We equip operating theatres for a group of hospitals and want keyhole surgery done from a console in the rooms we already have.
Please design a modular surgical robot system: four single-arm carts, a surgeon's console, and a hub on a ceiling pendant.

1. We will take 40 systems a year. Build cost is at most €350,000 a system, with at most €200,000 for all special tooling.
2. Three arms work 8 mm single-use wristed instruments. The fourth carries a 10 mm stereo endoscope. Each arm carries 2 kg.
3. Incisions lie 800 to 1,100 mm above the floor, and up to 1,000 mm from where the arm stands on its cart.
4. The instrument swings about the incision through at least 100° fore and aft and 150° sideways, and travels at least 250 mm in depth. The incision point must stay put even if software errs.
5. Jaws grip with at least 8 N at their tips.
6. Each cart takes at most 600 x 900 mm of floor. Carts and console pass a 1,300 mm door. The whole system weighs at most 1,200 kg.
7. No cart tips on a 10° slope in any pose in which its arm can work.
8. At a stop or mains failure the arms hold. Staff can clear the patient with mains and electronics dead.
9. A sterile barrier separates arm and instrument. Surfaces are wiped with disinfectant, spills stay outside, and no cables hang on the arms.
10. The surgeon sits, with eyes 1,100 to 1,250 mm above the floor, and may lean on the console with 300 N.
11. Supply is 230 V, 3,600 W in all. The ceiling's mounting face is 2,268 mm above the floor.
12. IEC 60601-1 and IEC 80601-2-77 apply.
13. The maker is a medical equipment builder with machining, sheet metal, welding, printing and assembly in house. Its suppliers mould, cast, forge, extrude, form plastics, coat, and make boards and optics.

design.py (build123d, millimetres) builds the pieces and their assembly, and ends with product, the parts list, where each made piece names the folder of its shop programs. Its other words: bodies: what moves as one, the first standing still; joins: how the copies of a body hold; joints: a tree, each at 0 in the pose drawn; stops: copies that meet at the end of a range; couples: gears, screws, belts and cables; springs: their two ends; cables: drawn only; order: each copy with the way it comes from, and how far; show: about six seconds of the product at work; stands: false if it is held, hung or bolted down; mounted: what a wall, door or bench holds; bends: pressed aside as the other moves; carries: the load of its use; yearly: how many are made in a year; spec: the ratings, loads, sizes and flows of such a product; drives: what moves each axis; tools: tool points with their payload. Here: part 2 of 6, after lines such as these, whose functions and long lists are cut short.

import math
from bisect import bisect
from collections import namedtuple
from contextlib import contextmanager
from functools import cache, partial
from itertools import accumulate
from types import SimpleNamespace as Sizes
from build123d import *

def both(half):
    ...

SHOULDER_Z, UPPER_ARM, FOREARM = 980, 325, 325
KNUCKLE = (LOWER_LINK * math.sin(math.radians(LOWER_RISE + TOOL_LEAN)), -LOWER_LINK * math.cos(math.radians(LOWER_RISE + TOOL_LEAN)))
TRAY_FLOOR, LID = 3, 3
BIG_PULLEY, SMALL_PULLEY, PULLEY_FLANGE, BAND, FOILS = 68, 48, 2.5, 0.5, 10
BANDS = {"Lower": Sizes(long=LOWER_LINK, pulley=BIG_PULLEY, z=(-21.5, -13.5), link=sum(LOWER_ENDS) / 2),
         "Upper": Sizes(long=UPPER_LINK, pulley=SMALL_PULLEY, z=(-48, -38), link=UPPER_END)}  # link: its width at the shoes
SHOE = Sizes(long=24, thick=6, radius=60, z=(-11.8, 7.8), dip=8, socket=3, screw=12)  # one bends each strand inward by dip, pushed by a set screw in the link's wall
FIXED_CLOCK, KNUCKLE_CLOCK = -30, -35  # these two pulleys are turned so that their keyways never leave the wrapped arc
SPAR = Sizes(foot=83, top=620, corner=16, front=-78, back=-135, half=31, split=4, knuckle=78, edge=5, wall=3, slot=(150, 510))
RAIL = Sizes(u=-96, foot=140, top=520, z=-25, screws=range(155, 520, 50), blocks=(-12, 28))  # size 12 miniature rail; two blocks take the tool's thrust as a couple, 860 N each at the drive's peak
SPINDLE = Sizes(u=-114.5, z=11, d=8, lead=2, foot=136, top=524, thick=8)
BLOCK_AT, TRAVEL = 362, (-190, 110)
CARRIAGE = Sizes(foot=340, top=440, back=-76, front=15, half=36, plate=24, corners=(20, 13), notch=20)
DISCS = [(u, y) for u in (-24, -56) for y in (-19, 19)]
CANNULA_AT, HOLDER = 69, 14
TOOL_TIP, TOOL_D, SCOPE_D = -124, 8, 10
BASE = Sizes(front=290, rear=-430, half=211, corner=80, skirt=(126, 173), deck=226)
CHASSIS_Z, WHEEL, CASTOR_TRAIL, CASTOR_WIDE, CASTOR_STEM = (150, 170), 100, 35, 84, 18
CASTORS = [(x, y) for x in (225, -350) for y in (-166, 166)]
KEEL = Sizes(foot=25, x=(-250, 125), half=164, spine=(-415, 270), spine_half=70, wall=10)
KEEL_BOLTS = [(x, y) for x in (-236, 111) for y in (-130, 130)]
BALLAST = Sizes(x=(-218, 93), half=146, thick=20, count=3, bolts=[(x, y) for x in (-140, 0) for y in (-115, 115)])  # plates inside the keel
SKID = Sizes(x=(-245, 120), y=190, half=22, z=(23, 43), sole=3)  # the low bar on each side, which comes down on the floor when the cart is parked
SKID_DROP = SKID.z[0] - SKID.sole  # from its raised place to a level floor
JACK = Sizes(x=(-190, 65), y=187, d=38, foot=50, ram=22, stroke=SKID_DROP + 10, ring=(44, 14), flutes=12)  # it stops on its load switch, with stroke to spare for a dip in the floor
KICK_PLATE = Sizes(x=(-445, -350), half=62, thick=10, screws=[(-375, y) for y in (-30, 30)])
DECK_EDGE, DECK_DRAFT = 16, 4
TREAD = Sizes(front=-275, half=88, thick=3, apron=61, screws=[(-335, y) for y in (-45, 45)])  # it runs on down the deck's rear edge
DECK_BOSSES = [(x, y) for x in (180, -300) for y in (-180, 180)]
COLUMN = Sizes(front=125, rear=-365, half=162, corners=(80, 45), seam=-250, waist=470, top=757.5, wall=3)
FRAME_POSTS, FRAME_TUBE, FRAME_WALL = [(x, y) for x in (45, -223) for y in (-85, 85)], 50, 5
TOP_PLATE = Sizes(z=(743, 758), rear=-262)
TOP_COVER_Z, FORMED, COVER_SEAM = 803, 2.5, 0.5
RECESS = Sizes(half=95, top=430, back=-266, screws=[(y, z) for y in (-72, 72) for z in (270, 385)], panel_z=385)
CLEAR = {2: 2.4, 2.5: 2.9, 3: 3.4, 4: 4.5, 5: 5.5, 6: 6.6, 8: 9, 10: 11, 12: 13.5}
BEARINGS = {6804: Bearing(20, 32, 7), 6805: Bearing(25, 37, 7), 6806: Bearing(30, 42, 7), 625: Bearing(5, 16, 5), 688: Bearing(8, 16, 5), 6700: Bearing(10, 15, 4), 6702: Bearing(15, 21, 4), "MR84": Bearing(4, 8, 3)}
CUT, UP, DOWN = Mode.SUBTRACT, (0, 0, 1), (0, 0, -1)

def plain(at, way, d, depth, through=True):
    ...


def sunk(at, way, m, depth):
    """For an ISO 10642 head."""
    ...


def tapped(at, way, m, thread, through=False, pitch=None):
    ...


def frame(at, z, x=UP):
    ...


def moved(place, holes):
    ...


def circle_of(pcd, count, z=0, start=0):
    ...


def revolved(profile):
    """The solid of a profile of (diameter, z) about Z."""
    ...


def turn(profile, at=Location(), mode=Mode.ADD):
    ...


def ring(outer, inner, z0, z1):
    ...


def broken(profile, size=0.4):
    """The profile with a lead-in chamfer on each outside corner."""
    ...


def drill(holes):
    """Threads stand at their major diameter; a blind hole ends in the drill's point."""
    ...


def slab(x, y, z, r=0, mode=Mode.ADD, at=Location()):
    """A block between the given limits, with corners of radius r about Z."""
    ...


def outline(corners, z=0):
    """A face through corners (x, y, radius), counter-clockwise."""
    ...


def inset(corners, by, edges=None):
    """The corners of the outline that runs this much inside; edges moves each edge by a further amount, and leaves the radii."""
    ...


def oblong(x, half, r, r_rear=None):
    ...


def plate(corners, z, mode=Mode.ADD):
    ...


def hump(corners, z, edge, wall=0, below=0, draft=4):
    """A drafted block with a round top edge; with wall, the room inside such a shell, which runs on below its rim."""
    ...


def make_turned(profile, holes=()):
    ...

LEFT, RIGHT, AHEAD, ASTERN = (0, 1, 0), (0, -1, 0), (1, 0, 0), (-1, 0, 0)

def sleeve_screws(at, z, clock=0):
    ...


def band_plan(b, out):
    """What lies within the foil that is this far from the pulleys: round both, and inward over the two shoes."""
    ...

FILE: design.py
def make_band(name):
    """Ten nested foils of 0.05, joined only at the two tabs. A strand winds onto one pulley as it leaves the other, so each foil keeps its length, and one that cracks leaves nine.
    On the small pulley they bear 200 MPa of bending and 140 of pull with the payload, of a yield stress of 965."""
    b = BANDS[name]
    outer, inner = band_plan(b, BAND), band_plan(b, 0)
    with BuildPart() as band:
        extrude(Pos(0, 0, b.z[0]) * outer, b.z[1] - b.z[0], dir=UP)
        extrude(Pos(0, 0, b.z[0]) * inner, b.z[1] - b.z[0], dir=UP, mode=CUT)
    return band.part


SHOE_HOLES = [plain((0, SHOE.thick, 0), RIGHT, 4.1, SHOE.socket, False)]


def make_band_shoe():
    """The band slides over its round face. It sits on the tip of its set screw, and the link's lid keeps it from turning."""
    half = SHOE.long / 2
    edge = SHOE.radius - math.sqrt(SHOE.radius ** 2 - half ** 2)
    with BuildPart() as shoe:
        with BuildSketch(Plane.XY.offset(SHOE.z[0])):
            with BuildLine():
                ThreePointArc((-half, edge), (0, 0), (half, edge))
                Polyline((half, edge), (half, SHOE.thick), (-half, SHOE.thick), (-half, edge))
            make_face()
        extrude(amount=SHOE.z[1] - SHOE.z[0])
        drill(SHOE_HOLES)
    return shoe.part


# ================================================================ spar: x along the tool from the remote centre, y forward
def spar_plan(wall=0):
    foot, top, front, back = SPAR.foot + wall, SPAR.top - wall, SPAR.front - wall, SPAR.back + wall
    with BuildSketch(mode=Mode.PRIVATE) as plan:
        add(outline([(foot + 7 * bool(wall), back + 6, 12 - wall), (KNUCKLE[0], back, 0), (top, back, SPAR.corner - wall), (top, front, SPAR.corner - wall), (foot + 7 * bool(wall), front, 6)]))
        with Locations(KNUCKLE):
            Circle(SPAR.knuckle / 2 - wall)
        fillet([v for v in plan.vertices() if abs((Vector(v) - Vector(KNUCKLE)).length - SPAR.knuckle / 2 + wall) < 0.01 and v.Y > KNUCKLE[1] + 0.1 or abs(v.Y - back) < 0.01 and KNUCKLE[0] < v.X < KNUCKLE[0] + 50], 14 + wall)
    return plan.sketch


BRACKETS_AT = (SPINDLE.foot - SPINDLE.thick / 2, SPINDLE.top + SPINDLE.thick / 2)
BRACKET_FEET, HOLDER_SCREWS = (SPINDLE.u - 6, SPINDLE.u + 20), (-88, -108)
HOLDER_DOWELS = (-87, -114)
DIVIDER = Sizes(x=(146, 512), u=(-101.5, -98.5), z=6)  # a rib of the cover keeps the flat cables' loop off the ball screw
SLOT_LIP = Sizes(x=(SPAR.slot[0] - 5, SPAR.slot[1] + 5), wide=12, thick=0.4, parted=3.55)
SPAR_BUTTON, PORT_BUTTON = frame((584, SPAR.back, -11), RIGHT), Pos(108, -103, SPAR.half)  # instrument clutch and port clutch
SPAR_CAP = Sizes(rim=602, wall=1.2, play=0.3, crown=2.7)  # it ties the top ends of spar and cover together
SPAR_CAP_HOLES = [sunk((SPAR.top + SPAR_CAP.crown, (SPAR.front + SPAR.back) / 2, -11), ASTERN, 3, SPAR_CAP.crown)]
KNUCKLE_CAP = Sizes(d=62, opening=36, pcd=49, thread=7)
KNUCKLE_CAP_HOLES = [sunk(p, DOWN, 3, LID) for p in circle_of(KNUCKLE_CAP.pcd, 3, LID)]


def spar_holes():
    z = -SPAR.half
    return [*(sunk(p, UP, 3, TRAY_FLOOR) for p in sleeve_screws(KNUCKLE, z, KNUCKLE_CLOCK)), *(tapped((x, RAIL.u, RAIL.z), DOWN, 3, RAIL.z - z, True) for x in RAIL.screws),
            *(sunk((x, u, z), UP, 3, TRAY_FLOOR) for x in BRACKETS_AT for u in BRACKET_FEET), *(tapped((SPAR.foot, u, -8), AHEAD, 4, 10, True) for u in HOLDER_SCREWS),
            *(plain((SPAR.foot, u, 0), AHEAD, 3.01, 6.5, False) for u in HOLDER_DOWELS), *moved(SPAR_BUTTON, [tapped((0, 0, 0), DOWN, 16, SPAR.wall, True, 1)]),
            *(tapped(h.at + h.way * h.depth, h.way, 3, SPAR.wall, True) for h in SPAR_CAP_HOLES)]


def make_spar():
    floor = TRAY_FLOOR - SPAR.half
    with BuildPart() as spar:
        extrude(Pos(0, 0, -SPAR.half) * spar_plan(), SPAR.half + SPAR.split, dir=UP)
        fillet(spar.faces().sort_by(Axis.Z)[0].edges(), SPAR.edge)
        extrude(Pos(0, 0, floor) * spar_plan(SPAR.wall), 2 * SPAR.half, dir=UP, mode=CUT)
        slab((RAIL.foot, RAIL.top), (RAIL.u - 6, RAIL.u + 6), (floor, RAIL.z), 2)  # rail seat
        slab(SPAR.slot, (SPAR.front - SPAR.wall - 1, SPAR.front + 1), both(SPAR.split), mode=CUT)  # slot for the slide arm
        turn(ring(SMALL_PULLEY + 0.1, 0, -SPAR.half, floor), Pos(*KNUCKLE), CUT)
        drill(spar_holes())
    return spar.part


def spar_cover_holes():
    return [*(sunk((x, BRACKET_FEET[1], SPAR.half), DOWN, 3, SPAR.wall) for x in BRACKETS_AT), tapped(PORT_BUTTON.position, DOWN, 16, SPAR.wall, True, 1),
            *(tapped((KNUCKLE[0] + h.at.X, KNUCKLE[1] + h.at.Y, SPAR.half), DOWN, 3, KNUCKLE_CAP.thread, True) for h in KNUCKLE_CAP_HOLES)]


def make_spar_cover():
    with BuildPart() as cover:
        extrude(Pos(0, 0, SPAR.split) * spar_plan(), SPAR.half - SPAR.split, dir=UP)
        fillet(cover.faces().sort_by(Axis.Z)[-1].edges(), SPAR.edge)
        extrude(spar_plan(SPAR.wall), SPAR.half - SPAR.wall, dir=UP, mode=CUT)
        slab(DIVIDER.x, DIVIDER.u, (DIVIDER.z, SPAR.half - SPAR.wall))
        for h in KNUCKLE_CAP_HOLES:
            turn(ring(8, 0, SPAR.half - KNUCKLE_CAP.thread, SPAR.half - SPAR.wall), Pos(*KNUCKLE) * Pos(h.at.X, h.at.Y))
        turn(ring(KNUCKLE_CAP.opening, 0, 0, SPAR.half), Pos(*KNUCKLE), CUT)
        drill(spar_cover_holes())
    return cover.part


def spar_end(more, top):
    """The spar's top end, wider all round by more."""
    with BuildPart(mode=Mode.PRIVATE) as end:
        slab((SPAR_CAP.rim - 2 * SPAR.corner, top), (SPAR.back - more, SPAR.front + more), both(SPAR.half + more), SPAR.corner + more)
        fillet([edge for face in end.faces().filter_by(Axis.Z) for edge in face.edges()], SPAR.edge + more)
    return end.part


def make_spar_cap():
    c = SPAR_CAP
    outside, room = spar_end(c.play + c.wall, SPAR.top + c.crown), spar_end(c.play, SPAR.top + c.play)
    with BuildPart() as cap:
        add(outside)
        add(room, mode=CUT)
        split(bisect_by=Plane.YZ.offset(c.rim))
        turn(ring(12, 0, 0, c.crown), frame(SPAR_CAP_HOLES[0].at, ASTERN))
        drill(SPAR_CAP_HOLES)
    return cap.part


def make_knuckle_cap():
    return make_turned(ring(KNUCKLE_CAP.d, 0, 0, LID), KNUCKLE_CAP_HOLES)


def make_slot_lip(side, block):
    """Two of them shut the slot; the slide arm folds them outward where it stands."""
    lip, u, arm = SLOT_LIP, SPAR.front, (block + SLIDE_ARM.neck[0] - 0.5, block + SLIDE_ARM.neck[1] + 0.5)
    with BuildPart() as strip:
        slab(lip.x, (u, u + lip.thick), (side * 0.1, side * lip.wide))
        slab(arm, (u, u + lip.thick), (0, side * lip.parted), mode=CUT)
        slab(arm, (u, u + lip.parted), (side * lip.parted, side * (lip.parted + lip.thick)))
    return strip.part


RAIL_HOLES = [plain((x, RAIL.u, RAIL.z + 8), DOWN, 3.5, 8) for x in RAIL.screws]
BLOCK_THREADS = [tapped((x, RAIL.u + y, RAIL.z + 13), DOWN, 3, 3.5) for x in both(7.5) for y in both(10)]
ON_SPINDLE = frame((0, SPINDLE.u, SPINDLE.z), AHEAD, LEFT)  # z up the spindle, x forward
NUT_PCD, MOTOR_PCD = 21, 23
SLIDE_ARM = Sizes(sole=(-24, 40), neck=(-13, 26), nut=(0, 12), sole_top=-5, half=3.5, neck_top=5, neck_from=-97)  # along the rail: on the blocks, through the slot, round the ball nut


def make_rail():
    with BuildPart() as rail:
        slab((RAIL.foot, RAIL.top), (RAIL.u - 6, RAIL.u + 6), (RAIL.z, RAIL.z + 8))
        for side in (-1, 1):
            slab((RAIL.foot, RAIL.top), (RAIL.u + 5 * side, RAIL.u + 7 * side), (RAIL.z + 4, RAIL.z + 6.5), mode=CUT)
        drill(RAIL_HOLES)
        for x in RAIL.screws:
            turn(ring(6, 0, RAIL.z + 3.5, RAIL.z + 9), Pos(x, RAIL.u), CUT)
    return rail.part


def make_rail_block():
    with BuildPart() as block:
        slab(both(17.35), (RAIL.u - 13.5, RAIL.u + 13.5), (RAIL.z + 3, RAIL.z + 13))
        slab(both(18), (RAIL.u - 6.05, RAIL.u + 6.05), (RAIL.z, RAIL.z + 8.05), mode=CUT)
        for side in (-1, 1):
            slab(both(17.35), (RAIL.u + 5.05 * side, RAIL.u + 7 * side), (RAIL.z + 4.05, RAIL.z + 6.45))
        drill(BLOCK_THREADS)
    return block.part


def spindle_bracket_holes():
    floor, top = TRAY_FLOOR - SPAR.half, SPAR.half - SPAR.wall
    return [*(plain((4, SPINDLE.u + x, SPINDLE.z + y), ASTERN, CLEAR[3], 8) for x, y, _ in circle_of(MOTOR_PCD, 2, 0, 45)),
            *(tapped((0, u, floor), UP, 3, 8) for u in BRACKET_FEET), tapped((0, BRACKET_FEET[1], top), DOWN, 3, 8)]


def make_spindle_bracket():
    with BuildPart() as bracket:
        slab(both(SPINDLE.thick / 2), (SPINDLE.u - 13, SPINDLE.u + 27), (TRAY_FLOOR - SPAR.half, SPAR.half - SPAR.wall))
        turn(ring(16.02, 0, -5, 5), ON_SPINDLE, CUT)
        drill(spindle_bracket_holes())
    return bracket.part


SLIDE_MOTOR_THREADS = [tapped(p, UP, 3, 6) for p in circle_of(MOTOR_PCD, 2, 0, 45)]


def make_slide_motor():
    """Thrust bearings, brushless motor, brake and encoder in one case."""
    return make_turned([(8.2, -4), (15.98, -4), (15.98, 0), (30, 0), (30, 14), (26, 14), (26, 80), (0, 80), (0, 12), (8.2, 12)], SLIDE_MOTOR_THREADS)


def make_ball_screw():
    foot = SPINDLE.foot - SPINDLE.top - SPINDLE.thick
    return make_turned([(0, 11.9), (SPINDLE.d, 11.9), (SPINDLE.d, foot + 1), (4.98, foot + 1), (4.98, foot - 6), (0, foot - 6)])


def make_ball_nut():
    with BuildPart() as nut:
        turn([(8.1, -12), (14, -12), (14, 0), (27, 0), (27, 4), (8.1, 4)])
        slab(both(9), both(14), (-12, 4), mode=Mode.INTERSECT)
        drill([plain(p, DOWN, CLEAR[3], 4) for p in circle_of(NUT_PCD, 2, 4, 90)])
    return nut.part


ARM_TOP = CARRIAGE.top - CARRIAGE.plate - BLOCK_AT  # the slide arm's origin lies between its two blocks
PLATE_SCREWS = (-40, -66)


def block_holes(long):
    """The long screws pass the arm's neck, the short ones only its sole."""
    a, spots = SLIDE_ARM, [h.at + Vector(x, 0) for x in RAIL.blocks for h in BLOCK_THREADS]
    top = a.neck_top if long else a.sole_top
    return [plain((p.X, p.Y, top), DOWN, CLEAR[3], top - p.Z) for p in spots if long == (a.neck[0] < p.X < a.neck[1] and p.Y > a.neck_from)]


def slide_arm_holes():
    face = SLIDE_ARM.nut[1]
    return [plain((face, SPINDLE.u, SPINDLE.z), ASTERN, 14.25, face - SLIDE_ARM.nut[0]), *(tapped((face, SPINDLE.u, SPINDLE.z + side * NUT_PCD / 2), ASTERN, 3, 8) for side in (-1, 1)),
            *(tapped((ARM_TOP, u, 0), ASTERN, 3, 11) for u in PLATE_SCREWS), tapped((CARRIAGE.foot + 2 - BLOCK_AT, -40, 0), AHEAD, 3, 8)]


def make_slide_arm():
    """It stands on the rail's two blocks, holds the ball nut between them, and reaches through the spar's slot up into the carriage."""
    a, foot, low, back, side, front = SLIDE_ARM, CARRIAGE.foot + 2 - BLOCK_AT, RAIL.z + 13, -125, RAIL.u - 14, RAIL.u + 14
    web = [(a.neck[0], a.neck_from, 3), (a.nut[0], a.neck_from, 4.2), (a.nut[0], back, 0), (a.nut[1], back, 0), (a.nut[1], a.neck_from, 4.2), (a.neck[1], a.neck_from, 3)]
    with BuildPart() as arm:
        plate([(a.sole[0], side, 3), (a.nut[0], side, 4.2), (a.nut[0], back, 0), (a.nut[1], back, 0), (a.nut[1], side, 4.2), (a.sole[1], side, 3), (a.sole[1], front, 0), (a.sole[0], front, 0)], (low, a.sole_top))
        plate([*web, (a.neck[1], front, 0), (a.neck[0], front, 0)], (a.sole_top, a.neck_top))
        plate([*web, (a.neck[1], -72, 4), (ARM_TOP, -72, 0), (ARM_TOP, -34, 0), (foot, -34, 0), (foot, -72, 0), (a.neck[0], -72, 4.2)], both(a.half))
        slab(a.nut, (back, -102), (a.neck_top, 26))
        drill([*block_holes(True), *block_holes(False), *slide_arm_holes()])
    return arm.part


# ================================================================ carriage and tool: z along the tool, x forward
CARRIAGE_PLAN = oblong((CARRIAGE.back, CARRIAGE.front), CARRIAGE.half, *CARRIAGE.corners)
ADAPTER, HOUSING_HIGH = 10, 54
LID_SCREWS, ADAPTER_PEGS = [(-40, y) for y in both(26)], [(-24, 0), (-54, 0)]
PEG_D, PEG_PLAY, PEG_SLOT = 5, 0.2, 0.8
DRIVER = Sizes(d=12, top=2.3, flange=15, rim=(-5.5, -4), hub=10, foot=-16, pocket=16, floor=-18)  # the sprung disc on a motor's shaft, which the tool holds 1 off the lid
SPLINE = Sizes(shaft=4, nut=8, long=12, ball=1)  # the disc slides on a preloaded ball spline, which has no play
DRIVER_SPRING = Sizes(outer=12, wire=0.8, coils=4, free=19, fitted=DRIVER.rim[0] - DRIVER.floor)  # 4 N as fitted, 5 N with the disc pushed in
# The spring seats each wedge-shaped tang on both flanks of its slot, with a gap at floor and face; the taper is under the friction angle, so torque doesn't lift it.
TANG = Sizes(mouth=(-1, 3), deep=1.8, gap=0.6, taper=8)  # off the middle, so that each coupling drops in at one angle only
COUPLING = Sizes(z=(DRIVER.top + TANG.gap, ADAPTER - 1), flange=1.5, lift=0.8, slot=11)  # it floats in the adapter
LATCH = Sizes(x=(-25, -7), thick=2, barb=0.5)  # 13 N at its tip opens it
MOTOR_PLATE_HOLES = [*(tapped((u, y, -CARRIAGE.plate), UP, 10, CARRIAGE.plate + DRIVER.floor, True, 1) for u, y in DISCS), *(sunk((u, 0, -LID), DOWN, 3, CARRIAGE.plate - LID) for u in PLATE_SCREWS),
                     *(tapped((u, y, -LID), DOWN, 3, 8) for u, y in LID_SCREWS)]
CARRIAGE_LID_HOLES = [*(sunk((u, y, 0), DOWN, 3, LID) for u, y in LID_SCREWS), *(plain((u, y, 0), DOWN, d, LID) for d, spots in ((DRIVER.d + 0.6, DISCS), (PEG_D + PEG_PLAY, ADAPTER_PEGS)) for u, y in spots)]


def notch_plan(wide):
    return Pos(CARRIAGE.front, 0) * SlotCenterToCenter(2 * CARRIAGE.front, wide, mode=Mode.PRIVATE).face()


def carriage_plan(less=0, notch=None):
    """The tool's shaft runs outside the carriage, in a notch that is open to the front."""
    with BuildSketch(mode=Mode.PRIVATE) as plan:
        add(outline(inset(CARRIAGE_PLAN, less)))
        add(notch_plan(notch or CARRIAGE.notch + 2 * less), mode=CUT)
    return plan.sketch


def rise(plan, z, mode=Mode.ADD):
    extrude(Pos(0, 0, z[0]) * plan, z[1] - z[0], dir=UP, mode=mode)


def peg_seats(spots, d):
    """For two sintered pegs in a row along X: a round hole locates the first, and a slot clocks the second and takes up the scatter of their distance."""
    with BuildSketch(mode=Mode.PRIVATE) as plan:
        with Locations(spots[0]):
            Circle((d + PEG_PLAY) / 2)
        with Locations(spots[1]):
            SlotCenterToCenter(PEG_SLOT, d + PEG_PLAY)
    return plan.sketch


def make_motor_plate():
    with BuildPart() as top:
        rise(carriage_plan(2.3), (-CARRIAGE.plate, -LID))
        for u, y in DISCS:
            turn(ring(DRIVER.pocket, 0, DRIVER.floor, 0), Pos(u, y), CUT)
        drill(MOTOR_PLATE_HOLES)
    return top.part


def make_carriage_lid():
    """It keeps the sprung discs in their pockets."""
    with BuildPart() as lid:
        rise(carriage_plan(), (-LID, 0))
        drill(CARRIAGE_LID_HOLES)
    return lid.part


def make_carriage_cover():
    foot, top = CARRIAGE.foot - CARRIAGE.top, -LID
    with BuildPart() as cover:
        plate(CARRIAGE_PLAN, (foot, top))
        fillet(cover.faces().sort_by(Axis.Z)[0].edges(), 4)
        rise(carriage_plan(-1, CARRIAGE.notch), (foot, top), Mode.INTERSECT)
        rise(carriage_plan(2), (foot + 2, top), CUT)
        slab((CARRIAGE.back - 1, CARRIAGE.back + 3), both(4), (foot + 6, top), mode=CUT)
        for side in (-1, 1):
            slab((LATCH.x[0] - 1, LATCH.x[1] + 1), (side * (CARRIAGE.half - 1), side * (CARRIAGE.half + 1)), (top - 4, top), mode=CUT)  # for the adapter's barbs
        drill([plain((-40, 0, foot), UP, CLEAR[3], 2)])
    return cover.part


MOTOR_NOSE = CARRIAGE.plate + DRIVER.floor


def make_tool_motor():
    return make_turned([(4.1, MOTOR_NOSE), (10, MOTOR_NOSE), (10, 0), (16, 0), (16, -58), (0, -58), (0, -8), (4.1, -8)])


def spline_section(play=0):
    """The shaft with its two ball tracks."""
    with BuildSketch(mode=Mode.PRIVATE) as plan:
        Circle(SPLINE.shaft / 2 + play)
        with PolarLocations(SPLINE.shaft / 2, 2):
            Circle(SPLINE.ball / 2, mode=CUT)
    return plan.sketch


def make_tool_motor_shaft():
    with BuildPart() as shaft:
        turn(ring(SPLINE.shaft, 0, -7.95, MOTOR_NOSE))
        rise(spline_section(), (MOTOR_NOSE, CARRIAGE.plate - LID))
    return shaft.part


def make_spline_nut():
    """Its two rows of balls are drawn as ridges."""
    with BuildPart() as nut:
        turn(broken(ring(SPLINE.nut, 0, 0, SPLINE.long), 0.3))
        rise(spline_section(0.1), (0, SPLINE.long), CUT)
    return nut.part


def wedge(face, z):
    """A tang or its slot along X, between two levels; face: the level of the slot's mouth."""
    lean = math.tan(math.radians(TANG.taper))
    corners = [(-DRIVER.d, y + side * lean * (level - face), level) for side, y in zip((-1, 1), TANG.mouth) for level in z[::side]]
    return Solid.extrude(Face(Wire.make_polygon(corners)), (2 * DRIVER.d, 0, 0))


def tang(face, d):
    z = (face - TANG.deep, face + TANG.gap)
    return wedge(face, z) & revolved(ring(d, 0, *z))


def tang_slot(face):
    return wedge(face, (face - TANG.deep - TANG.gap, face))


NUT_SEAT = Sizes(d=SPLINE.nut - 0.02, drill=SPLINE.nut - 0.2, deep=SPLINE.long + 0.6, way=4.5)
DRIVE_DISC = broken([(NUT_SEAT.way, DRIVER.top), (DRIVER.d, DRIVER.top), (DRIVER.d, DRIVER.rim[1]), (DRIVER.flange, DRIVER.rim[1]), (DRIVER.flange, DRIVER.rim[0]), (DRIVER.hub, DRIVER.rim[0]), (DRIVER.hub, DRIVER.foot),
                     (NUT_SEAT.d, DRIVER.foot), (NUT_SEAT.d, DRIVER.foot + SPLINE.long), (NUT_SEAT.drill, DRIVER.foot + SPLINE.long), (NUT_SEAT.drill, DRIVER.foot + NUT_SEAT.deep),
                     (NUT_SEAT.way, DRIVER.foot + NUT_SEAT.deep + 0.6)], 0.3)


def make_drive_disc():
    """A tang that misses pushes it in, and it springs out when the motor has turned the slot under it."""
    with BuildPart() as disc:
        turn(DRIVE_DISC)
        add(Rot(0, 0, -90) * tang_slot(DRIVER.top), mode=CUT)
    return disc.part


def make_coupling_disc():
    """Captive in the adapter, it passes the drive through the sterile barrier: a tang below, a blind slot across it above."""
    low, top = COUPLING.z
    with BuildPart() as disc:
        turn(broken([(0, low), (17, low), (17, low + COUPLING.flange), (14, low + COUPLING.flange), (14, top), (0, top)], 0.3))
        add(Rot(0, 0, -90) * tang(DRIVER.top, DRIVER.d - 1))
        add(tang_slot(top) & revolved(ring(COUPLING.slot, 0, low, top)), mode=CUT)
    return disc.part


ADAPTER_FLOOR, FLOOR_INSET, SLEEVE = 1, (2, CARRIAGE.notch), (CARRIAGE.notch - 0.6, CARRIAGE.notch - 4)
ADAPTER_FLOOR_HOLES = [plain((u, y, ADAPTER_FLOOR), DOWN, DRIVER.d + 1, ADAPTER_FLOOR) for u, y in DISCS]


def make_adapter_floor():
    with BuildPart() as floor:
        rise(carriage_plan(*FLOOR_INSET), (0, ADAPTER_FLOOR))
        rise(peg_seats(ADAPTER_PEGS, PEG_D), (0, ADAPTER_FLOOR), CUT)
        drill(ADAPTER_FLOOR_HOLES)
    return floor.part


def make_sterile_adapter():
    """Its sleeve lines the carriage's notch, and two latches snap under the carriage's lid. The tool snaps in under the two hooks, which two fingers spread to free it."""
    half, low, shoulder = CARRIAGE.half, CARRIAGE.foot - CARRIAGE.top - 2, COUPLING.z[0] + COUPLING.flange + COUPLING.lift
    latch = [(half - 1, ADAPTER), (half - 1, ADAPTER - 2), (half + 0.5, ADAPTER - 2), (half + 0.5, -LID - 0.1), (half - LATCH.barb, -LID - 0.1), (half - LATCH.barb, -LID - 1.3), (half + 2, -LID - 8),
             (half + 2 + LATCH.thick, -LID - 8), (half + 0.5 + LATCH.thick, -LID), (half + 0.5 + LATCH.thick, ADAPTER)]
    with BuildPart() as adapter:
        rise(carriage_plan(0, SLEEVE[1]), (0, ADAPTER))
        plate(inset(CARRIAGE_PLAN, FLOOR_INSET[0] - 0.3), (0, ADAPTER_FLOOR), CUT)  # the rim round its floor seats on the lid
        with BuildSketch(Plane.XY.offset(low)):
            add(carriage_plan(0, SLEEVE[1]))
            add(notch_plan(SLEEVE[0]), mode=Mode.INTERSECT)
        extrude(amount=ADAPTER_FLOOR - low, dir=UP)
        for u, y in DISCS:
            turn([(0, 0), (17.8, 0), (17.8, shoulder), (14.6, shoulder), (14.6, ADAPTER), (0, ADAPTER)], Pos(u, y), CUT)
        for u, y in ADAPTER_PEGS:
            turn([(0, 0.5 - LID), (PEG_D - 1, 0.5 - LID), (PEG_D, 1 - LID), (PEG_D, ADAPTER_FLOOR), (0, ADAPTER_FLOOR)], Pos(u, y))
        for side in (-1, 1):
            slab((-53, -27), (33.2 * side, 37 * side), (ADAPTER - 6, ADAPTER), mode=CUT)
            with BuildSketch(Plane.YZ.offset(-52)):
                Polygon(*[(side * y, ADAPTER + z) for y, z in ((34.2, -7), (36, -7), (36, 14), (38, 20), (36.3, 20), (33.2, 11), (33.2, 10.2), (34.2, 10.2))][::side], align=None)
            extrude(amount=24)
            with BuildSketch(Plane.YZ.offset(LATCH.x[0])):
                Polygon(*[(side * y, z) for y, z in latch][::side], align=None)
            extrude(amount=LATCH.x[1] - LATCH.x[0])
        for u, y in ((CARRIAGE.back, both(10)), *((CARRIAGE.front - 1.8, (9 * side, 15 * side)) for side in (-1, 1))):
            slab((u, u + 1.8), y, (ADAPTER, ADAPTER + 4))
    return adapter.part


TOOL_PLAN, CHASSIS_HIGH, SEAT_PLAY = inset(CARRIAGE_PLAN, 2), 10, 0.3  # the bearings are bonded on a jig, in seats whose play takes up the sintering's scatter
HOUSING_PLANS = {"Tool": inset(TOOL_PLAN, 0, [0, -3, 0, 0]), "Scope": inset(TOOL_PLAN, 0, [0, -8, 0, 0])}  # above the adapter's fence they reach further forward
FOOT_BEARING, NECK_BEARING, ROLL_BEARING, SCOPE_BEARING = 6700, "MR84", 688, 6702
SPINDLE_SEAT, SPINDLE_NECK = 5.5, 46  # undersides of a spindle's two bearings
FRAME = Sizes(posts=[(u, 0) for u in (-24, -56)], post=8, foot=CHASSIS_HIGH - 1.5, z=(SPINDLE_NECK, 50.5), boss=12, rib=4)  # it holds the spindles' upper bearings
BRIDGE = Sizes(z=(23, 30.5), boss=10.5, way=9)  # way: from the axis to its legs
EYELET, TENDON = Sizes(bore=5, d=9, flange=15.6, foot=28.3, top=35, mouth=5), 0.5


def make_eyelet():
    with BuildPart() as eyelet:
        turn([(EYELET.bore, EYELET.foot), (EYELET.d, EYELET.foot), (EYELET.d, BRIDGE.z[1]), (EYELET.flange, BRIDGE.z[1]), (EYELET.flange, EYELET.top), (EYELET.bore, EYELET.top)])
        fillet(eyelet.edges().group_by(Axis.Z)[-1].sort_by(SortBy.RADIUS)[0], EYELET.mouth)
    return eyelet.part


def bearing_seat(number, floor, mouth, beyond, spot=(0, 0)):
    """A seat with a lead-in at its mouth; its floor meets the outer ring only, and a smaller hole runs on to the level beyond."""
    d, way = BEARINGS[number].outer + SEAT_PLAY, math.copysign(1, mouth - floor)
    hole = (BEARINGS[number].bore + 2 * BEARINGS[number].outer) // 3
    turn([(0, beyond), (hole, beyond), (hole, floor), (d, floor), (d, mouth - 0.4 * way), (d + 0.8, mouth), (0, mouth)], Pos(*spot), CUT)


def housing_floor(kind, spindles, roll_bearing):
    plate(TOOL_PLAN, (0, CHASSIS_HIGH))
    plate(HOUSING_PLANS[kind], (4.5, CHASSIS_HIGH))
    bearing_seat(roll_bearing, CHASSIS_HIGH - BEARINGS[roll_bearing].wide, CHASSIS_HIGH, 0)
    for spot in spindles:
        bearing_seat(FOOT_BEARING, SPINDLE_SEAT, CHASSIS_HIGH, 0, spot)
    rise(peg_seats(FRAME.posts, FRAME.post), (FRAME.foot, CHASSIS_HIGH), CUT)
    drill([sunk((u, y, 0), UP, 3, FRAME.foot) for u, y in FRAME.posts])


def make_tool_chassis():
    """Its bridge holds the eyelet over which the tendons turn into the shaft, and right under it the ball bearing that takes their pull."""
    r, way, side = BRIDGE.boss, BRIDGE.way, BRIDGE.way + 4
    with BuildPart() as chassis:
        housing_floor("Tool", DISCS, ROLL_BEARING)
        plate([(-17, -4, 0), (-4, way, 0), (r - 3, way, 0), (r - 3, side, 0), (-17, side, 0)], (CHASSIS_HIGH, BRIDGE.z[0]))
        slab((1, r - 3), (-side, -way), (CHASSIS_HIGH, BRIDGE.z[0]))
        plate([(-17, -4, 0), (-6, -side, 4), (r, -side, 3), (r, side, 3), (-17, side, 0)], BRIDGE.z)
        bearing_seat(ROLL_BEARING, BRIDGE.z[0] + BEARINGS[ROLL_BEARING].wide, BRIDGE.z[0], EYELET.foot + 0.2)
        turn(ring(EYELET.d + 0.2, 0, *BRIDGE.z), mode=CUT)
    return chassis.part


def spindle_frame(plan, spindles):
    """A plate on two posts with a rib between them. It stands the spindles upright before the tendons are tightened, and leaves the capstans open to a key all round."""
    (front, _), (rear, _) = FRAME.posts
    plate(plan, FRAME.z)
    slab((rear, front), both(FRAME.rib / 2), (CHASSIS_HIGH + 0.3, FRAME.z[0]))
    for spot in FRAME.posts:
        turn(broken(ring(FRAME.post, 0, FRAME.foot, FRAME.z[1] - 1)), Pos(*spot))
    for spot in spindles:
        bearing_seat(NECK_BEARING, SPINDLE_NECK + BEARINGS[NECK_BEARING].wide, *FRAME.z, spot)
    drill(FRAME_HOLES)


def make_tool_frame():
    (front, half), (rear, _), r = DISCS[1], DISCS[3], FRAME.boss / 2
    with BuildPart() as top:
        spindle_frame(oblong((rear - r, front + r), half + r, r), DISCS)
    return top.part


def housing_cover(kind):
    plan, top = inset(HOUSING_PLANS[kind], 1.5), HOUSING_HIGH
    add(hump(plan, (CHASSIS_HIGH, top), 6, draft=2))
    add(hump(plan, (CHASSIS_HIGH, top), 6, 2, 1, draft=2), mode=CUT)
    for spot in FRAME.posts:
        turn(ring(FRAME.post + 2, 0, FRAME.z[1], top - 1), Pos(*spot))
    drill(TOOL_COVER_HOLES)


def make_tool_cover():
    with BuildPart() as cover:
        housing_cover("Tool")
    return cover.part


INSERTS = {3: (4, 5.7), 4: (5.6, 4.7)}  # brass heat-set inserts: hole and length
FRAME_HOLES = [plain((u, y, z), way, INSERTS[3][0], 8.5, False) for z, way in ((FRAME.foot, UP), (FRAME.z[1], DOWN)) for u, y in FRAME.posts]
TOOL_COVER_HOLES = [sunk((u, y, HOUSING_HIGH), DOWN, 3, HOUSING_HIGH - FRAME.z[1]) for u, y in FRAME.posts]
SPINDLE_FACE, SPINDLE_COLLAR = COUPLING.z[1] - ADAPTER + TANG.gap, SPINDLE_SEAT + BEARINGS[FOOT_BEARING].wide
SPINDLE_FOOT, JOURNALS = SPINDLE_FACE - TANG.gap - TANG.deep, [BEARINGS[number].bore - 0.02 for number in (FOOT_BEARING, NECK_BEARING)]
CAPSTAN = Sizes(bore=5, d=12, long=8, drum=(7, 4.2, 7.2), levels=(18.5, 37.5))  # two face each other on a spindle, one for each end of its tendon; levels: for the roll, for the others
TOOL_SPINDLE = broken([(0, SPINDLE_FOOT), (JOURNALS[0], SPINDLE_FOOT), (JOURNALS[0], SPINDLE_COLLAR), (11.4, SPINDLE_COLLAR), (11.4, SPINDLE_COLLAR + 1), (CAPSTAN.bore - 0.03, SPINDLE_COLLAR + 1),
                       (CAPSTAN.bore - 0.03, SPINDLE_NECK), (JOURNALS[1], SPINDLE_NECK), (JOURNALS[1], SPINDLE_NECK + 3.5), (0, SPINDLE_NECK + 3.5)], 0.3)
CAPSTAN_PROFILE = broken(ring(CAPSTAN.d, CAPSTAN.bore, 0, CAPSTAN.long), 0.2)
CAPSTAN_HOLES = [tapped((CAPSTAN.d / 2, 0, 2.1), ASTERN, 3, (CAPSTAN.d - CAPSTAN.bore) / 2, True), plain((0, 4.5, 0), UP, 1, CAPSTAN.drum[1])]  # set screw; the tendon's way to its crimp
SPOOL_Z, SPOOL_GROOVE = (CHASSIS_HIGH + 0.1, BRIDGE.z[0]), (12, 15.5, 21.5)  # its shoulders bear on the inner rings
ROLL_SPOOL = broken([(TOOL_D + 0.05, SPOOL_Z[0]), (10.5, SPOOL_Z[0]), (10.5, SPOOL_Z[0] + 0.5), (15, SPOOL_Z[0] + 0.5), (15, SPOOL_Z[1] - 0.5), (10.5, SPOOL_Z[1] - 0.5), (10.5, SPOOL_Z[1]), (TOOL_D + 0.05, SPOOL_Z[1])], 0.3)
# A nipple on the middle of the roll tendon sits in the groove's floor, on the side away from the spindle; from there each half winds round the spool, further than it ever unwinds.
ANCHOR = Sizes(d=2.5, long=2.8, sunk=1.8, wrap=450, way=-Vector(DISCS[0]).normalized())
JAW_LONG = 14
JAW_AT = TOOL_TIP + JAW_LONG
WRIST_AT = JAW_AT + 10
FORK = Sizes(half=2.95, tip=-2.6, root=10, top=18, spigot=6, bore=5)
SHAFT_SPAN = (WRIST_AT + FORK.top - CARRIAGE.top - ADAPTER, BRIDGE.z[0] + BEARINGS[ROLL_BEARING].wide - 0.2)
# Each jaw tendon runs in an S over a guide idler and an idler on the pitch axis, the two of a jaw on opposite sides: what one winds on as the wrist pitches, the other pays off.
IDLER = Sizes(radius=2, d=4.2, thick=0.72, guide=4.25, pin=1.5)
LANES, PITCH_RADIUS, WRIST_HALF = {"Jaw": 2.55, "Inner jaw": 1.8}, 2.2, 1.4  # a jaw's idlers stand this far from the middle
JAW_PULLEYS = {"Jaw": 2.9, "Inner jaw": 2.2}  # radii, unlike so that the tendons pass each other; 80 N of tendon gives 12 N at the tips, 9 after friction
TEETH = Sizes(first=6, pitch=0.8, count=10, deep=0.3)  # square vees across the gripping faces
TRACK = Sizes(wide=1.6, deep=0.65, nipple=1.2, washer=0.1)  # the tendons' track round a hub; their swaged nipple sits in a cross hole
PLUG_Z = (FORK.root + 2, FORK.top)


def make_tool_spindle():
    with BuildPart() as spindle:
        turn(TOOL_SPINDLE)
        add(revolved(ring(DRIVER.d, 0, SPINDLE_FOOT, SPINDLE_FACE)) - tang(SPINDLE_FACE - TANG.gap, DRIVER.d + 1), mode=CUT)
    return spindle.part


def anchor_hole(groove, bore):
    return plain(ANCHOR.way * groove[0] / 2 + Vector(0, 0, CAPSTAN.levels[0]), -ANCHOR.way, ANCHOR.d - 0.02, (groove[0] - bore) / 2)


ROLL_SPOOL_HOLES = [anchor_hole(SPOOL_GROOVE, TOOL_D)]


def make_spool(profile, groove, holes=()):
    with BuildPart() as spool:
        turn(profile)
        turn(ring(40, *groove), mode=CUT)
        if holes:
            drill(holes)
    return spool.part


def make_tool_shaft():
    return make_turned(ring(TOOL_D - 0.02, TOOL_D - 1.6, *SHAFT_SPAN))


CLEVIS = broken([(FORK.bore, FORK.tip), (TOOL_D, FORK.tip), (TOOL_D, FORK.top), (TOOL_D - 1.65, FORK.top), (TOOL_D - 1.65, FORK.top + FORK.spigot), (FORK.bore, FORK.top + FORK.spigot)], 0.2)
CLEVIS_HOLES = [plain((0, TOOL_D / 2, z), RIGHT, IDLER.pin, TOOL_D) for z in (0, IDLER.guide)]


def make_clevis():
    with BuildPart() as clevis:
        turn(CLEVIS)
        slab(both(5), both(FORK.half), (FORK.tip, FORK.root), mode=CUT)
        drill(CLEVIS_HOLES)
    return clevis.part


def make_idler():
    half, root = IDLER.thick / 2, 2 * IDLER.radius - TENDON
    return make_turned([(IDLER.pin + 0.04, -half), (IDLER.d, -half), (IDLER.d, 0.1 - half), (root, -0.12), (root, 0.12), (IDLER.d, half - 0.1), (IDLER.d, half), (IDLER.pin + 0.04, half)])


def tendon_spot(k, side):
    """Where a tendon of the wrist (1) or of a jaw (2, 3) lies in the shaft."""
    return (1.7 * side, 0) if k == 1 else (1.3 * side * (2 * k - 5), 1.3 * side)

def make_tendon_seal():
    """It hugs the six tendons and keeps the abdomen's gas out of the shaft."""
    with BuildPart() as seal:
        turn(broken(ring(FORK.bore + 0.6, 0, *PLUG_Z)))
        drill([plain((*tendon_spot(k, side), PLUG_Z[1]), DOWN, TENDON, PLUG_Z[1] - PLUG_Z[0]) for k in (1, 2, 3) for side in (-1, 1)])
    return seal.part


def track(radius, face, way):
    return ring(2 * (radius + TRACK.wide) - TENDON, 2 * radius - TENDON, *sorted((face, face + way * TRACK.deep)))


WRIST_HOLES = [plain((0, WRIST_HALF, 0), RIGHT, IDLER.pin + 0.05, 2 * WRIST_HALF), plain((3.2, 0, JAW_AT - WRIST_AT), ASTERN, IDLER.pin, 6.4), plain((0, -WRIST_HALF, -PITCH_RADIUS), LEFT, TRACK.nipple, 2 * WRIST_HALF)]


def make_wrist():
    """Its round head is the pitch pulley, its fork holds the jaws."""
    jaw = JAW_AT - WRIST_AT
    with BuildPart() as wrist:
        with BuildSketch(Plane.XZ):
            Circle(2.6)
            Polygon((-2.6, 0), (-3.2, -5), (-3.2, jaw - 2), (3.2, jaw - 2), (3.2, -5), (2.6, 0), align=None)
            with Locations((0, jaw - 2)):
                RectangleRounded(4.2, 13, 1.2, mode=CUT)
        extrude(amount=WRIST_HALF, both=True)
        turn(track(PITCH_RADIUS, WRIST_HALF, -1), frame((0, 0, 0), LEFT), CUT)
        drill(WRIST_HOLES)
    return wrist.part


def jaw_holes(name):
    return [plain((0, 0, 2), DOWN, IDLER.pin + 0.05, 2), plain((JAW_PULLEYS[name], 0, 2), DOWN, TRACK.nipple, 2)]


def make_jaw(name):
    """x toward its tip; its hub is its pulley and takes half the fork."""
    hub = JAW_PULLEYS[name] + 0.3
    with BuildPart() as jaw:
        with BuildSketch():
            Circle(hub)
            Polygon((0, -1.5), (3, -1.5), (4.6, 0), (JAW_LONG, 0), (JAW_LONG, 0.9), (4.8, 2), (0, 2), align=None)
        extrude(amount=2)
        with BuildSketch():
            Polygon((4.8, 0), (JAW_LONG, 0), (JAW_LONG, 0.9), (4.8, 2), align=None)
        extrude(amount=-2 - TRACK.washer)
        with BuildSketch():
            with Locations([(TEETH.first + k * TEETH.pitch, 0) for k in range(TEETH.count)]):
                RegularPolygon(TEETH.deep, 4)
        extrude(amount=3, both=True, mode=CUT)
        turn(track(JAW_PULLEYS[name], 0, 1), mode=CUT)
        drill(jaw_holes(name))
    return jaw.part


def make_pin(d, long):
    return make_turned(broken(ring(d, 0, -long / 2, long / 2), 0.2))


COLLAR_D, COLLAR_RIM = 19, 2
BOWL_AT = CANNULA_AT + HOLDER + COLLAR_RIM
BOWL = Sizes(d=26, bore=21, top=BOWL_AT + 20)
# A sterile collar of 1.5 wall insulates the cannula from the arm, with 5 of creepage; the drape lies between it and the fork
CANNULA_COLLAR = broken([(15.93, CANNULA_AT - 4), (COLLAR_D, CANNULA_AT - 4), (COLLAR_D, BOWL_AT - COLLAR_RIM), (29.2, BOWL_AT - COLLAR_RIM), (29.2, BOWL_AT + 3), (26.2, BOWL_AT + 3), (26.2, BOWL_AT), (15.93, BOWL_AT)], 0.3)


def cannula_profile(tool):
    """Its neck sits in the collar; the bowl above takes the seal."""
    bore, top = tool + 0.5, BOWL_AT
    return broken([(bore, -25), (bore + 2, -25), (bore + 2, CANNULA_AT - 12), (15.98, CANNULA_AT - 4), (15.98, top), (BOWL.d, top), (BOWL.d, BOWL.top), (BOWL.bore, BOWL.top), (BOWL.bore, top + 8), (bore, top + 1)], 0.3)


SEAL_GROOVE = (BOWL.d - 1.6, BOWL.top - 6, BOWL.top - 3)  # round the bowl, for the seal's bead


def make_cannula(tool):
    return make_spool(cannula_profile(tool), SEAL_GROOVE)


def make_port_seal(tool):
    """Its spigot is squeezed in the bowl, and its skirt stretches over the rim and hooks into the groove."""
    (root, low, high), top, spigot, skirt = SEAL_GROOVE, BOWL.top, BOWL.bore + 1.2, BOWL.d + 5
    return make_turned([(tool + 0.4, top - 8), (BOWL.bore - 1, top - 8), (spigot, top - 6), (spigot, top), (BOWL.d, top), (BOWL.d, high), (root, high), (root, low + 1.5), (BOWL.d + 0.4, low), (skirt, low),
                        (skirt, top + 5), (skirt - 3, top + 7), (tool - 1.5, top + 7), (tool - 1.5, top + 5.5), (tool + 0.4, top + 4)])


STRAP = Sizes(x=COLLAR_D / 2, thick=8, half=20, high=12, screws=14.5)
HOLDER_HOLES = [*(plain((u, -8, HOLDER), DOWN, CLEAR[4], HOLDER) for u in HOLDER_SCREWS), *(tapped((STRAP.x - 1, y, HOLDER / 2), ASTERN, 4, 9) for y in both(STRAP.screws)),
                *(plain((u, 0, HOLDER), DOWN, 2.99, HOLDER) for u in HOLDER_DOWELS)]
STRAP_HOLES = [plain((STRAP.screws, 0, STRAP.thick), DOWN, CLEAR[4], STRAP.thick)]


def make_cannula_holder():
    """A fork on an arm under the spar's foot. It docks from the side to a cannula that already stands in the patient."""
    half = [(STRAP.x - 1, STRAP.half, 2), (-9, STRAP.half, 8), (-22, 8, 12), (-50, 8, 20), (-76, 16, 20), (-120, 16, 5)]
    with BuildPart() as holder:
        plate([*((x, -y, r) for x, y, r in half[::-1]), *half], (0, HOLDER))
        turn(ring(COLLAR_D + 0.1, 0, 0, HOLDER), mode=CUT)
        slab((0, STRAP.x), both(COLLAR_D / 2 + 0.05), (0, HOLDER), mode=CUT)
        drill(HOLDER_HOLES)
    return holder.part


def make_cannula_strap():
    """The lever draws it onto the cannula. With the lever slack, its slot lets it swing down about its screw."""
    with BuildPart() as strap:
        slab(both(STRAP.half), both(STRAP.high / 2), (0, STRAP.thick), 2)
        slab((-STRAP.screws - 2.5, 2.5 - STRAP.screws), (-2.5, STRAP.high), (0, STRAP.thick), 2.4, CUT)
        drill(STRAP_HOLES)
    return strap.part


def make_clamp_lever():
    with BuildPart() as lever:
        turn([(0, -16), (4, -16), (4, 0), (10, 0), (12, 6), (12, 16), (0, 16)])
        slab((0, 38), both(4), (10, 16), 3.5)
    return lever.part


SCOPE_HUB, SCOPE_GROOVE = 12, (16, *SPOOL_GROOVE[1:])
SCOPE_SEATS, SCOPE_JOURNAL = (CHASSIS_HIGH - BEARINGS[SCOPE_BEARING].wide, 31), BEARINGS[SCOPE_BEARING].bore - 0.02  # the spool has its own two bearings, and stays in place when the scope is drawn out
SCOPE_SPOOL_TOP = SCOPE_SEATS[1] + BEARINGS[SCOPE_BEARING].wide
SCOPE_SPOOL = broken([(SCOPE_HUB + 0.05, SCOPE_SEATS[0]), (SCOPE_JOURNAL, SCOPE_SEATS[0]), (SCOPE_JOURNAL, CHASSIS_HIGH), (16.8, CHASSIS_HIGH), (16.8, CHASSIS_HIGH + 0.5), (22, CHASSIS_HIGH + 0.5), (22, SCOPE_SEATS[1] - 0.5),
                      (16.8, SCOPE_SEATS[1] - 0.5), (16.8, SCOPE_SEATS[1]), (SCOPE_JOURNAL, SCOPE_SEATS[1]), (SCOPE_JOURNAL, SCOPE_SPOOL_TOP), (SCOPE_HUB + 0.05, SCOPE_SPOOL_TOP)], 0.3)
SCOPE_SPOOL_HOLES = [tapped((11, 0, 27), ASTERN, 3, 5, True), anchor_hole(SCOPE_GROOVE, SCOPE_HUB)]


def make_scope_chassis():
    with BuildPart() as chassis:
        housing_floor("Scope", DISCS[:1], SCOPE_BEARING)
    return chassis.part


def make_scope_frame():
    (u, y), rear, r, boss = DISCS[0], FRAME.posts[1][0], FRAME.boss / 2, BEARINGS[SCOPE_BEARING].outer / 2 + 2.5
    with BuildPart() as top:
        spindle_frame([(rear - r, -r, 5), (u - r, y - r, 5), (u + r, y - r, 5), (boss + 1, -boss - 1, 10), (boss + 1, boss + 1, 12), (rear - r, boss + 1, 5)], DISCS[:1])
        turn(ring(2 * boss, 0, SCOPE_SEATS[1], FRAME.z[0]))
        bearing_seat(SCOPE_BEARING, SCOPE_SPOOL_TOP, SCOPE_SEATS[1], FRAME.z[1])
    return top.part


def make_scope_cover():
    """A key reaches the spool's set screw through its front."""
    with BuildPart() as cover:
        housing_cover("Scope")
        drill([plain((0, 0, HOUSING_HIGH), DOWN, SCOPE_HUB + 1, 2), plain(SCOPE_SPOOL_HOLES[0].at, AHEAD, 4.5, 10)])
    return cover.part


def make_endoscope():
    """Stereo scope with its camera head, whose tail takes the camera and light lead; z = 0 lies on the sterile adapter."""
    head = HOUSING_HIGH + 0.5
    with BuildPart() as scope:
        turn([(0, -537), (SCOPE_D, -537), (SCOPE_D, 0), (SCOPE_HUB, 1), (SCOPE_HUB, head), (0, head)])
        slab((SCOPE_HUB / 2 - 0.5, SCOPE_HUB), both(5), (24, 30), mode=CUT)  # flat for the spool's set screw
        add(hump(oblong(both(26), 24, 18), (head, 190), 12, draft=1.5))
        turn([(0, 185), (18, 185), (10, 225), (0, 225)])
    return scope.part


# ================================================================ a cart's base and column
def make_castor_body():
    with BuildPart() as body:
        turn([(0, 60), (34, 60), (34, 104), (44, 108), (44, CHASSIS_Z[0]), (12, CHASSIS_Z[0]), (12, CHASSIS_Z[0] + CASTOR_STEM), (0, CHASSIS_Z[0] + CASTOR_STEM)])
        with BuildSketch(Plane.XZ):
            with Locations((-CASTOR_TRAIL, WHEEL / 2)):
                Circle(WHEEL / 2 - 5)
                Circle(5.1, mode=CUT)
        extrude(amount=17.5, both=True)
        slab((-CASTOR_TRAIL - 62, -CASTOR_TRAIL - 25), both(15), (74, 82), 6)  # lock pedal
    return body.part


def make_castor_hubs():
    out, into = CASTOR_WIDE / 2, 18
    return make_turned([(0, -out - 1), (70, -out - 1), (78, -out + 1), (78, -into), (10, -into), (10, into), (78, into), (78, out - 1), (70, out + 1), (0, out + 1)])


def make_castor_tyre():
    with BuildPart() as tyre:
        turn(ring(WHEEL, 78, 18, CASTOR_WIDE / 2))
        fillet(tyre.edges().filter_by(GeomType.CIRCLE).group_by(SortBy.RADIUS)[-1], 5)
    return tyre.part


BASE_PLAN = oblong((BASE.rear, BASE.front), BASE.half, BASE.corner)
COLUMN_PLAN = oblong((COLUMN.rear, COLUMN.front), COLUMN.half, *COLUMN.corners)
OPENING = oblong((TOP_PLATE.rear - 1.5, COLUMN.front - 3.5), COLUMN.half - 3.5, COLUMN.corners[0] - 3.5, 10)
BATTERY_AT, BATTERY_SCREWS = (-90, 0), [(-90 + x, 0) for x in both(100)]
CHASSIS_HOLES = [*(tapped((x, y, CHASSIS_Z[0]), UP, 12, 20, True) for x, y in CASTORS), *(plain((x, y, CHASSIS_Z[1]), DOWN, CLEAR[10], 20) for x, y in KEEL_BOLTS),
                 *(plain((x, y, CHASSIS_Z[1]), DOWN, CLEAR[5], 20) for x, y in DECK_BOSSES), *(tapped((x, y, CHASSIS_Z[1]), DOWN, 6, 20, True) for x, y in BATTERY_SCREWS),
                 *(plain((x, y, CHASSIS_Z[1]), DOWN, 12, 20) for x, y in FRAME_POSTS), *(tapped((x, y, CHASSIS_Z[0]), UP, 10, 20, True) for x, y in BALLAST.bolts),
                 *(tapped((x, y, CHASSIS_Z[0]), UP, 12, 20, True) for x in JACK.x for y in both(JACK.y))]
BALLAST_PLAN, BALLAST_HOLES = oblong(BALLAST.x, BALLAST.half, 20), [plain((x, y, BALLAST.thick), DOWN, CLEAR[10], BALLAST.thick) for x, y in BALLAST.bolts]


def make_chassis():
    with BuildPart() as chassis:
        plate(inset(BASE_PLAN, 9), CHASSIS_Z)
        drill(CHASSIS_HOLES)
    return chassis.part


def make_ballast():
    with BuildPart() as ballast:
        plate(BALLAST_PLAN, (0, BALLAST.thick))
        drill(BALLAST_HOLES)
    return ballast.part


KEEL_PLAN = [(KEEL.x[0], -KEEL.half, 30), (KEEL.x[1], -KEEL.half, 30), (KEEL.x[1], -KEEL.spine_half, 20), (KEEL.spine[1], -KEEL.spine_half, 30), (KEEL.spine[1], KEEL.spine_half, 30), (KEEL.x[1], KEEL.spine_half, 20),
             (KEEL.x[1], KEEL.half, 30), (KEEL.x[0], KEEL.half, 30), (KEEL.x[0], KEEL.spine_half, 20), (KEEL.spine[0], KEEL.spine_half, 30), (KEEL.spine[0], -KEEL.spine_half, 30), (KEEL.x[0], -KEEL.spine_half, 20)]
KEEL_HOLES = [tapped((x, y, 0), UP, 10, 20) for x, y in KEEL_BOLTS]
KICK_THREADS = [tapped((x, y, CHASSIS_Z[0] - KEEL.foot), DOWN, 6, KEEL.wall, True) for x, y in KICK_PLATE.screws]


def keel_block(wall=0):
    return hump(KEEL_PLAN, (0, CHASSIS_Z[0] - KEEL.foot), 16, wall, draft=2)


def keel_room():
    return keel_block(KEEL.wall).cut(*(Pos(x, y) * revolved(ring(26, 0, 0, CHASSIS_Z[0])) for x, y in KEEL_BOLTS))


def make_keel():
    """An iron tub round the ballast, drawn rim down."""
    with BuildPart() as keel:
        add(keel_block())
        add(keel_room(), mode=CUT)
        drill(KEEL_HOLES + KICK_THREADS)
    return keel.part


def make_flat(plan, z, holes=()):
    with BuildPart() as piece:
        plate(plan, z)
        if holes:
            drill(holes)
    return piece.part


SKID_PLAN, SKID_HOLES = oblong(both((SKID.x[1] - SKID.x[0]) / 2), SKID.half, 15), [sunk((x - sum(SKID.x) / 2, JACK.y - SKID.y, SKID.z[0]), UP, 8, SKID.z[1] - SKID.z[0]) for x in JACK.x]
SOLE_Z, RAM_THREAD = (SKID_DROP, SKID.z[0]), [tapped((0, 0, SKID.z[1]), UP, 8, 18)]
KICK_PLAN, KICK_Z = oblong(KICK_PLATE.x, KICK_PLATE.half, 10, 20), (KEEL.foot - KICK_PLATE.thick, KEEL.foot)
KICK_HOLES = [sunk((x, y, KICK_Z[0]), UP, 6, KICK_PLATE.thick) for x, y in KICK_PLATE.screws]
TREAD_TOP, TREAD_KNEE = BASE.deck + TREAD.thick, Vector(BASE.rear + (BASE.deck - BASE.skirt[1]) * math.tan(math.radians(DECK_DRAFT)), BASE.deck)
TREAD_HOLES = [sunk((x, y, TREAD_TOP), DOWN, 4, TREAD.thick) for x, y in TREAD.screws]
DECK_HOLES = [plain((x, y, BASE.deck), DOWN, CLEAR[4], FORMED) for x, y in TREAD.screws]


def make_tread_plate():
    t, down, out = TREAD.thick, Vector(0, -1).rotate(Axis.Z, -DECK_DRAFT), Vector(-1, 0).rotate(Axis.Z, -DECK_DRAFT)
    foot, nose = TREAD_KNEE + down * TREAD.apron, TREAD_KNEE + Vector(-t * math.tan(math.radians(45 - DECK_DRAFT / 2)), t)
    side = [(Vector(TREAD.front, BASE.deck), 0), (Vector(TREAD.front, TREAD_TOP), 0), (nose, DECK_EDGE + t), (foot + out * t, 0), (foot, 0), (TREAD_KNEE, DECK_EDGE)]
    with BuildPart() as tread:
        extrude(Plane.XZ * outline([(p.X, p.Y, r) for p, r in side]), TREAD.half, both=True)
        drill(TREAD_HOLES)
    return tread.part


def make_jack():
    """Motor, gear and a self-locking screw; its lead leaves through the hollow stem. Without power, a quarter turn of the fluted ring frees the nut, and a spring lifts the ram."""
    # The ring is drawn in one with the case
    top, way, chamber = CHASSIS_Z[0], JACK.ram + 0.1, (JACK.foot + 20, JACK.foot + 25 + JACK.stroke)
    with BuildPart() as jack:
        turn([(way, JACK.foot), (JACK.d, JACK.foot), (JACK.d, top), (12, top), (12, top + CASTOR_STEM), (0, top + CASTOR_STEM), (0, chamber[1]), (way + 6, chamber[1]), (way + 6, chamber[0]), (way, chamber[0])])
        with BuildSketch(Plane.XY.offset(chamber[0])):
            Circle(JACK.ring[0] / 2)
            Circle(JACK.d / 2 - 1, mode=CUT)
            with PolarLocations(JACK.ring[0] / 2 + 1.5, JACK.flutes):
                Circle(3, mode=CUT)
        extrude(amount=JACK.ring[1])
    return jack.part


def make_jack_ram():
    head = JACK.foot + 20 + JACK.stroke
    return make_turned([(0, SKID.z[1]), (JACK.ram, SKID.z[1]), (JACK.ram, head), (JACK.ram + 6, head), (JACK.ram + 6, head + 5), (0, head + 5)], RAM_THREAD)


def shell(shape):
    """A thermoformed skin: shape(wall, below) gives its outside and its room."""
    add(shape(0, 0))
    add(shape(FORMED, 1), mode=CUT)


def skirt_shape(wall, below):
    return hump(inset(BASE_PLAN, -1), (BASE.skirt[0], CHASSIS_Z[1] + FORMED), 5, wall, below, 3)


SKIRT_HOLES = [plain((x, y, CHASSIS_Z[1] + FORMED), DOWN, CLEAR[5], FORMED) for x, y in DECK_BOSSES]
SKIRT_OPENING = oblong((-270, 130), JACK.y + 8, 20)


def make_skirt():
    with BuildPart() as skirt:
        shell(skirt_shape)
        plate(SKIRT_OPENING, (160, 180), CUT)
        drill(SKIRT_HOLES)
    return skirt.part


def deck_shape(wall, below):
    return hump(BASE_PLAN, (BASE.skirt[1], BASE.deck), DECK_EDGE, wall, below, DECK_DRAFT)


def make_deck():
    with BuildPart() as deck:
        shell(deck_shape)
        plate(OPENING, (BASE.deck - 10, BASE.deck + 1), CUT)
        drill(DECK_HOLES)
    return deck.part


BOSS_HOLES = [tapped((0, 0, 0), UP, 5, 15)]


def make_boss(long):
    """Bonded inside a formed cover, for a screw from below."""
    return make_turned(ring(20, 0, 0, long), BOSS_HOLES)


DECK_BOSS = BASE.deck - CHASSIS_Z[1] - 2 * FORMED
POST_SPAN, TRAY_Z, TRAY = (CHASSIS_Z[1], TOP_PLATE.z[0]), (300, 700), 3
TRAY_SCREWS = [(x, z) for x, y in FRAME_POSTS if y > 0 for z in (TRAY_Z[0] + 20, TRAY_Z[1] - 20)]


FRAME_EARTH = frame((FRAME_POSTS[2][0], FRAME_POSTS[2][1] + FRAME_TUBE / 2, TRAY_Z[0] + 20), LEFT)  # a screw of its own, on bare metal


def frame_post_holes():
    """All four posts are drilled alike: for the tray on their left faces, for the recess at the rear."""
    half = FRAME_TUBE / 2
    return [*(tapped((0, half, z), RIGHT, 5, FRAME_WALL, True) for z in sorted({z for _, z in TRAY_SCREWS})),
            *(tapped((-half, y, z), AHEAD, 5, FRAME_WALL, True) for y in both(FRAME_POSTS[1][1] - RECESS.screws[-1][0]) for z in sorted({z for _, z in RECESS.screws}))]


def make_frame_post():
    with BuildPart() as post:
        slab(both(FRAME_TUBE / 2), both(FRAME_TUBE / 2), POST_SPAN, 1.5 * FRAME_WALL)
        slab(both(FRAME_TUBE / 2 - FRAME_WALL), both(FRAME_TUBE / 2 - FRAME_WALL), POST_SPAN, 0.5 * FRAME_WALL, CUT)
        drill(frame_post_holes())
    return post.part


TURRET_AT = Pos(0, 0, SHOULDER_Z) * Rot(0, -90, 0)
BLOCK_DEEP = 22  # from the cover to the screw
BLOCK_Y = COLUMN.half - COLUMN.wall - BLOCK_DEEP
TOP_PLATE_PLAN, TOP_PLATE_WINDOW = inset(OPENING, 1), oblong((-185, -95), 45, 15)
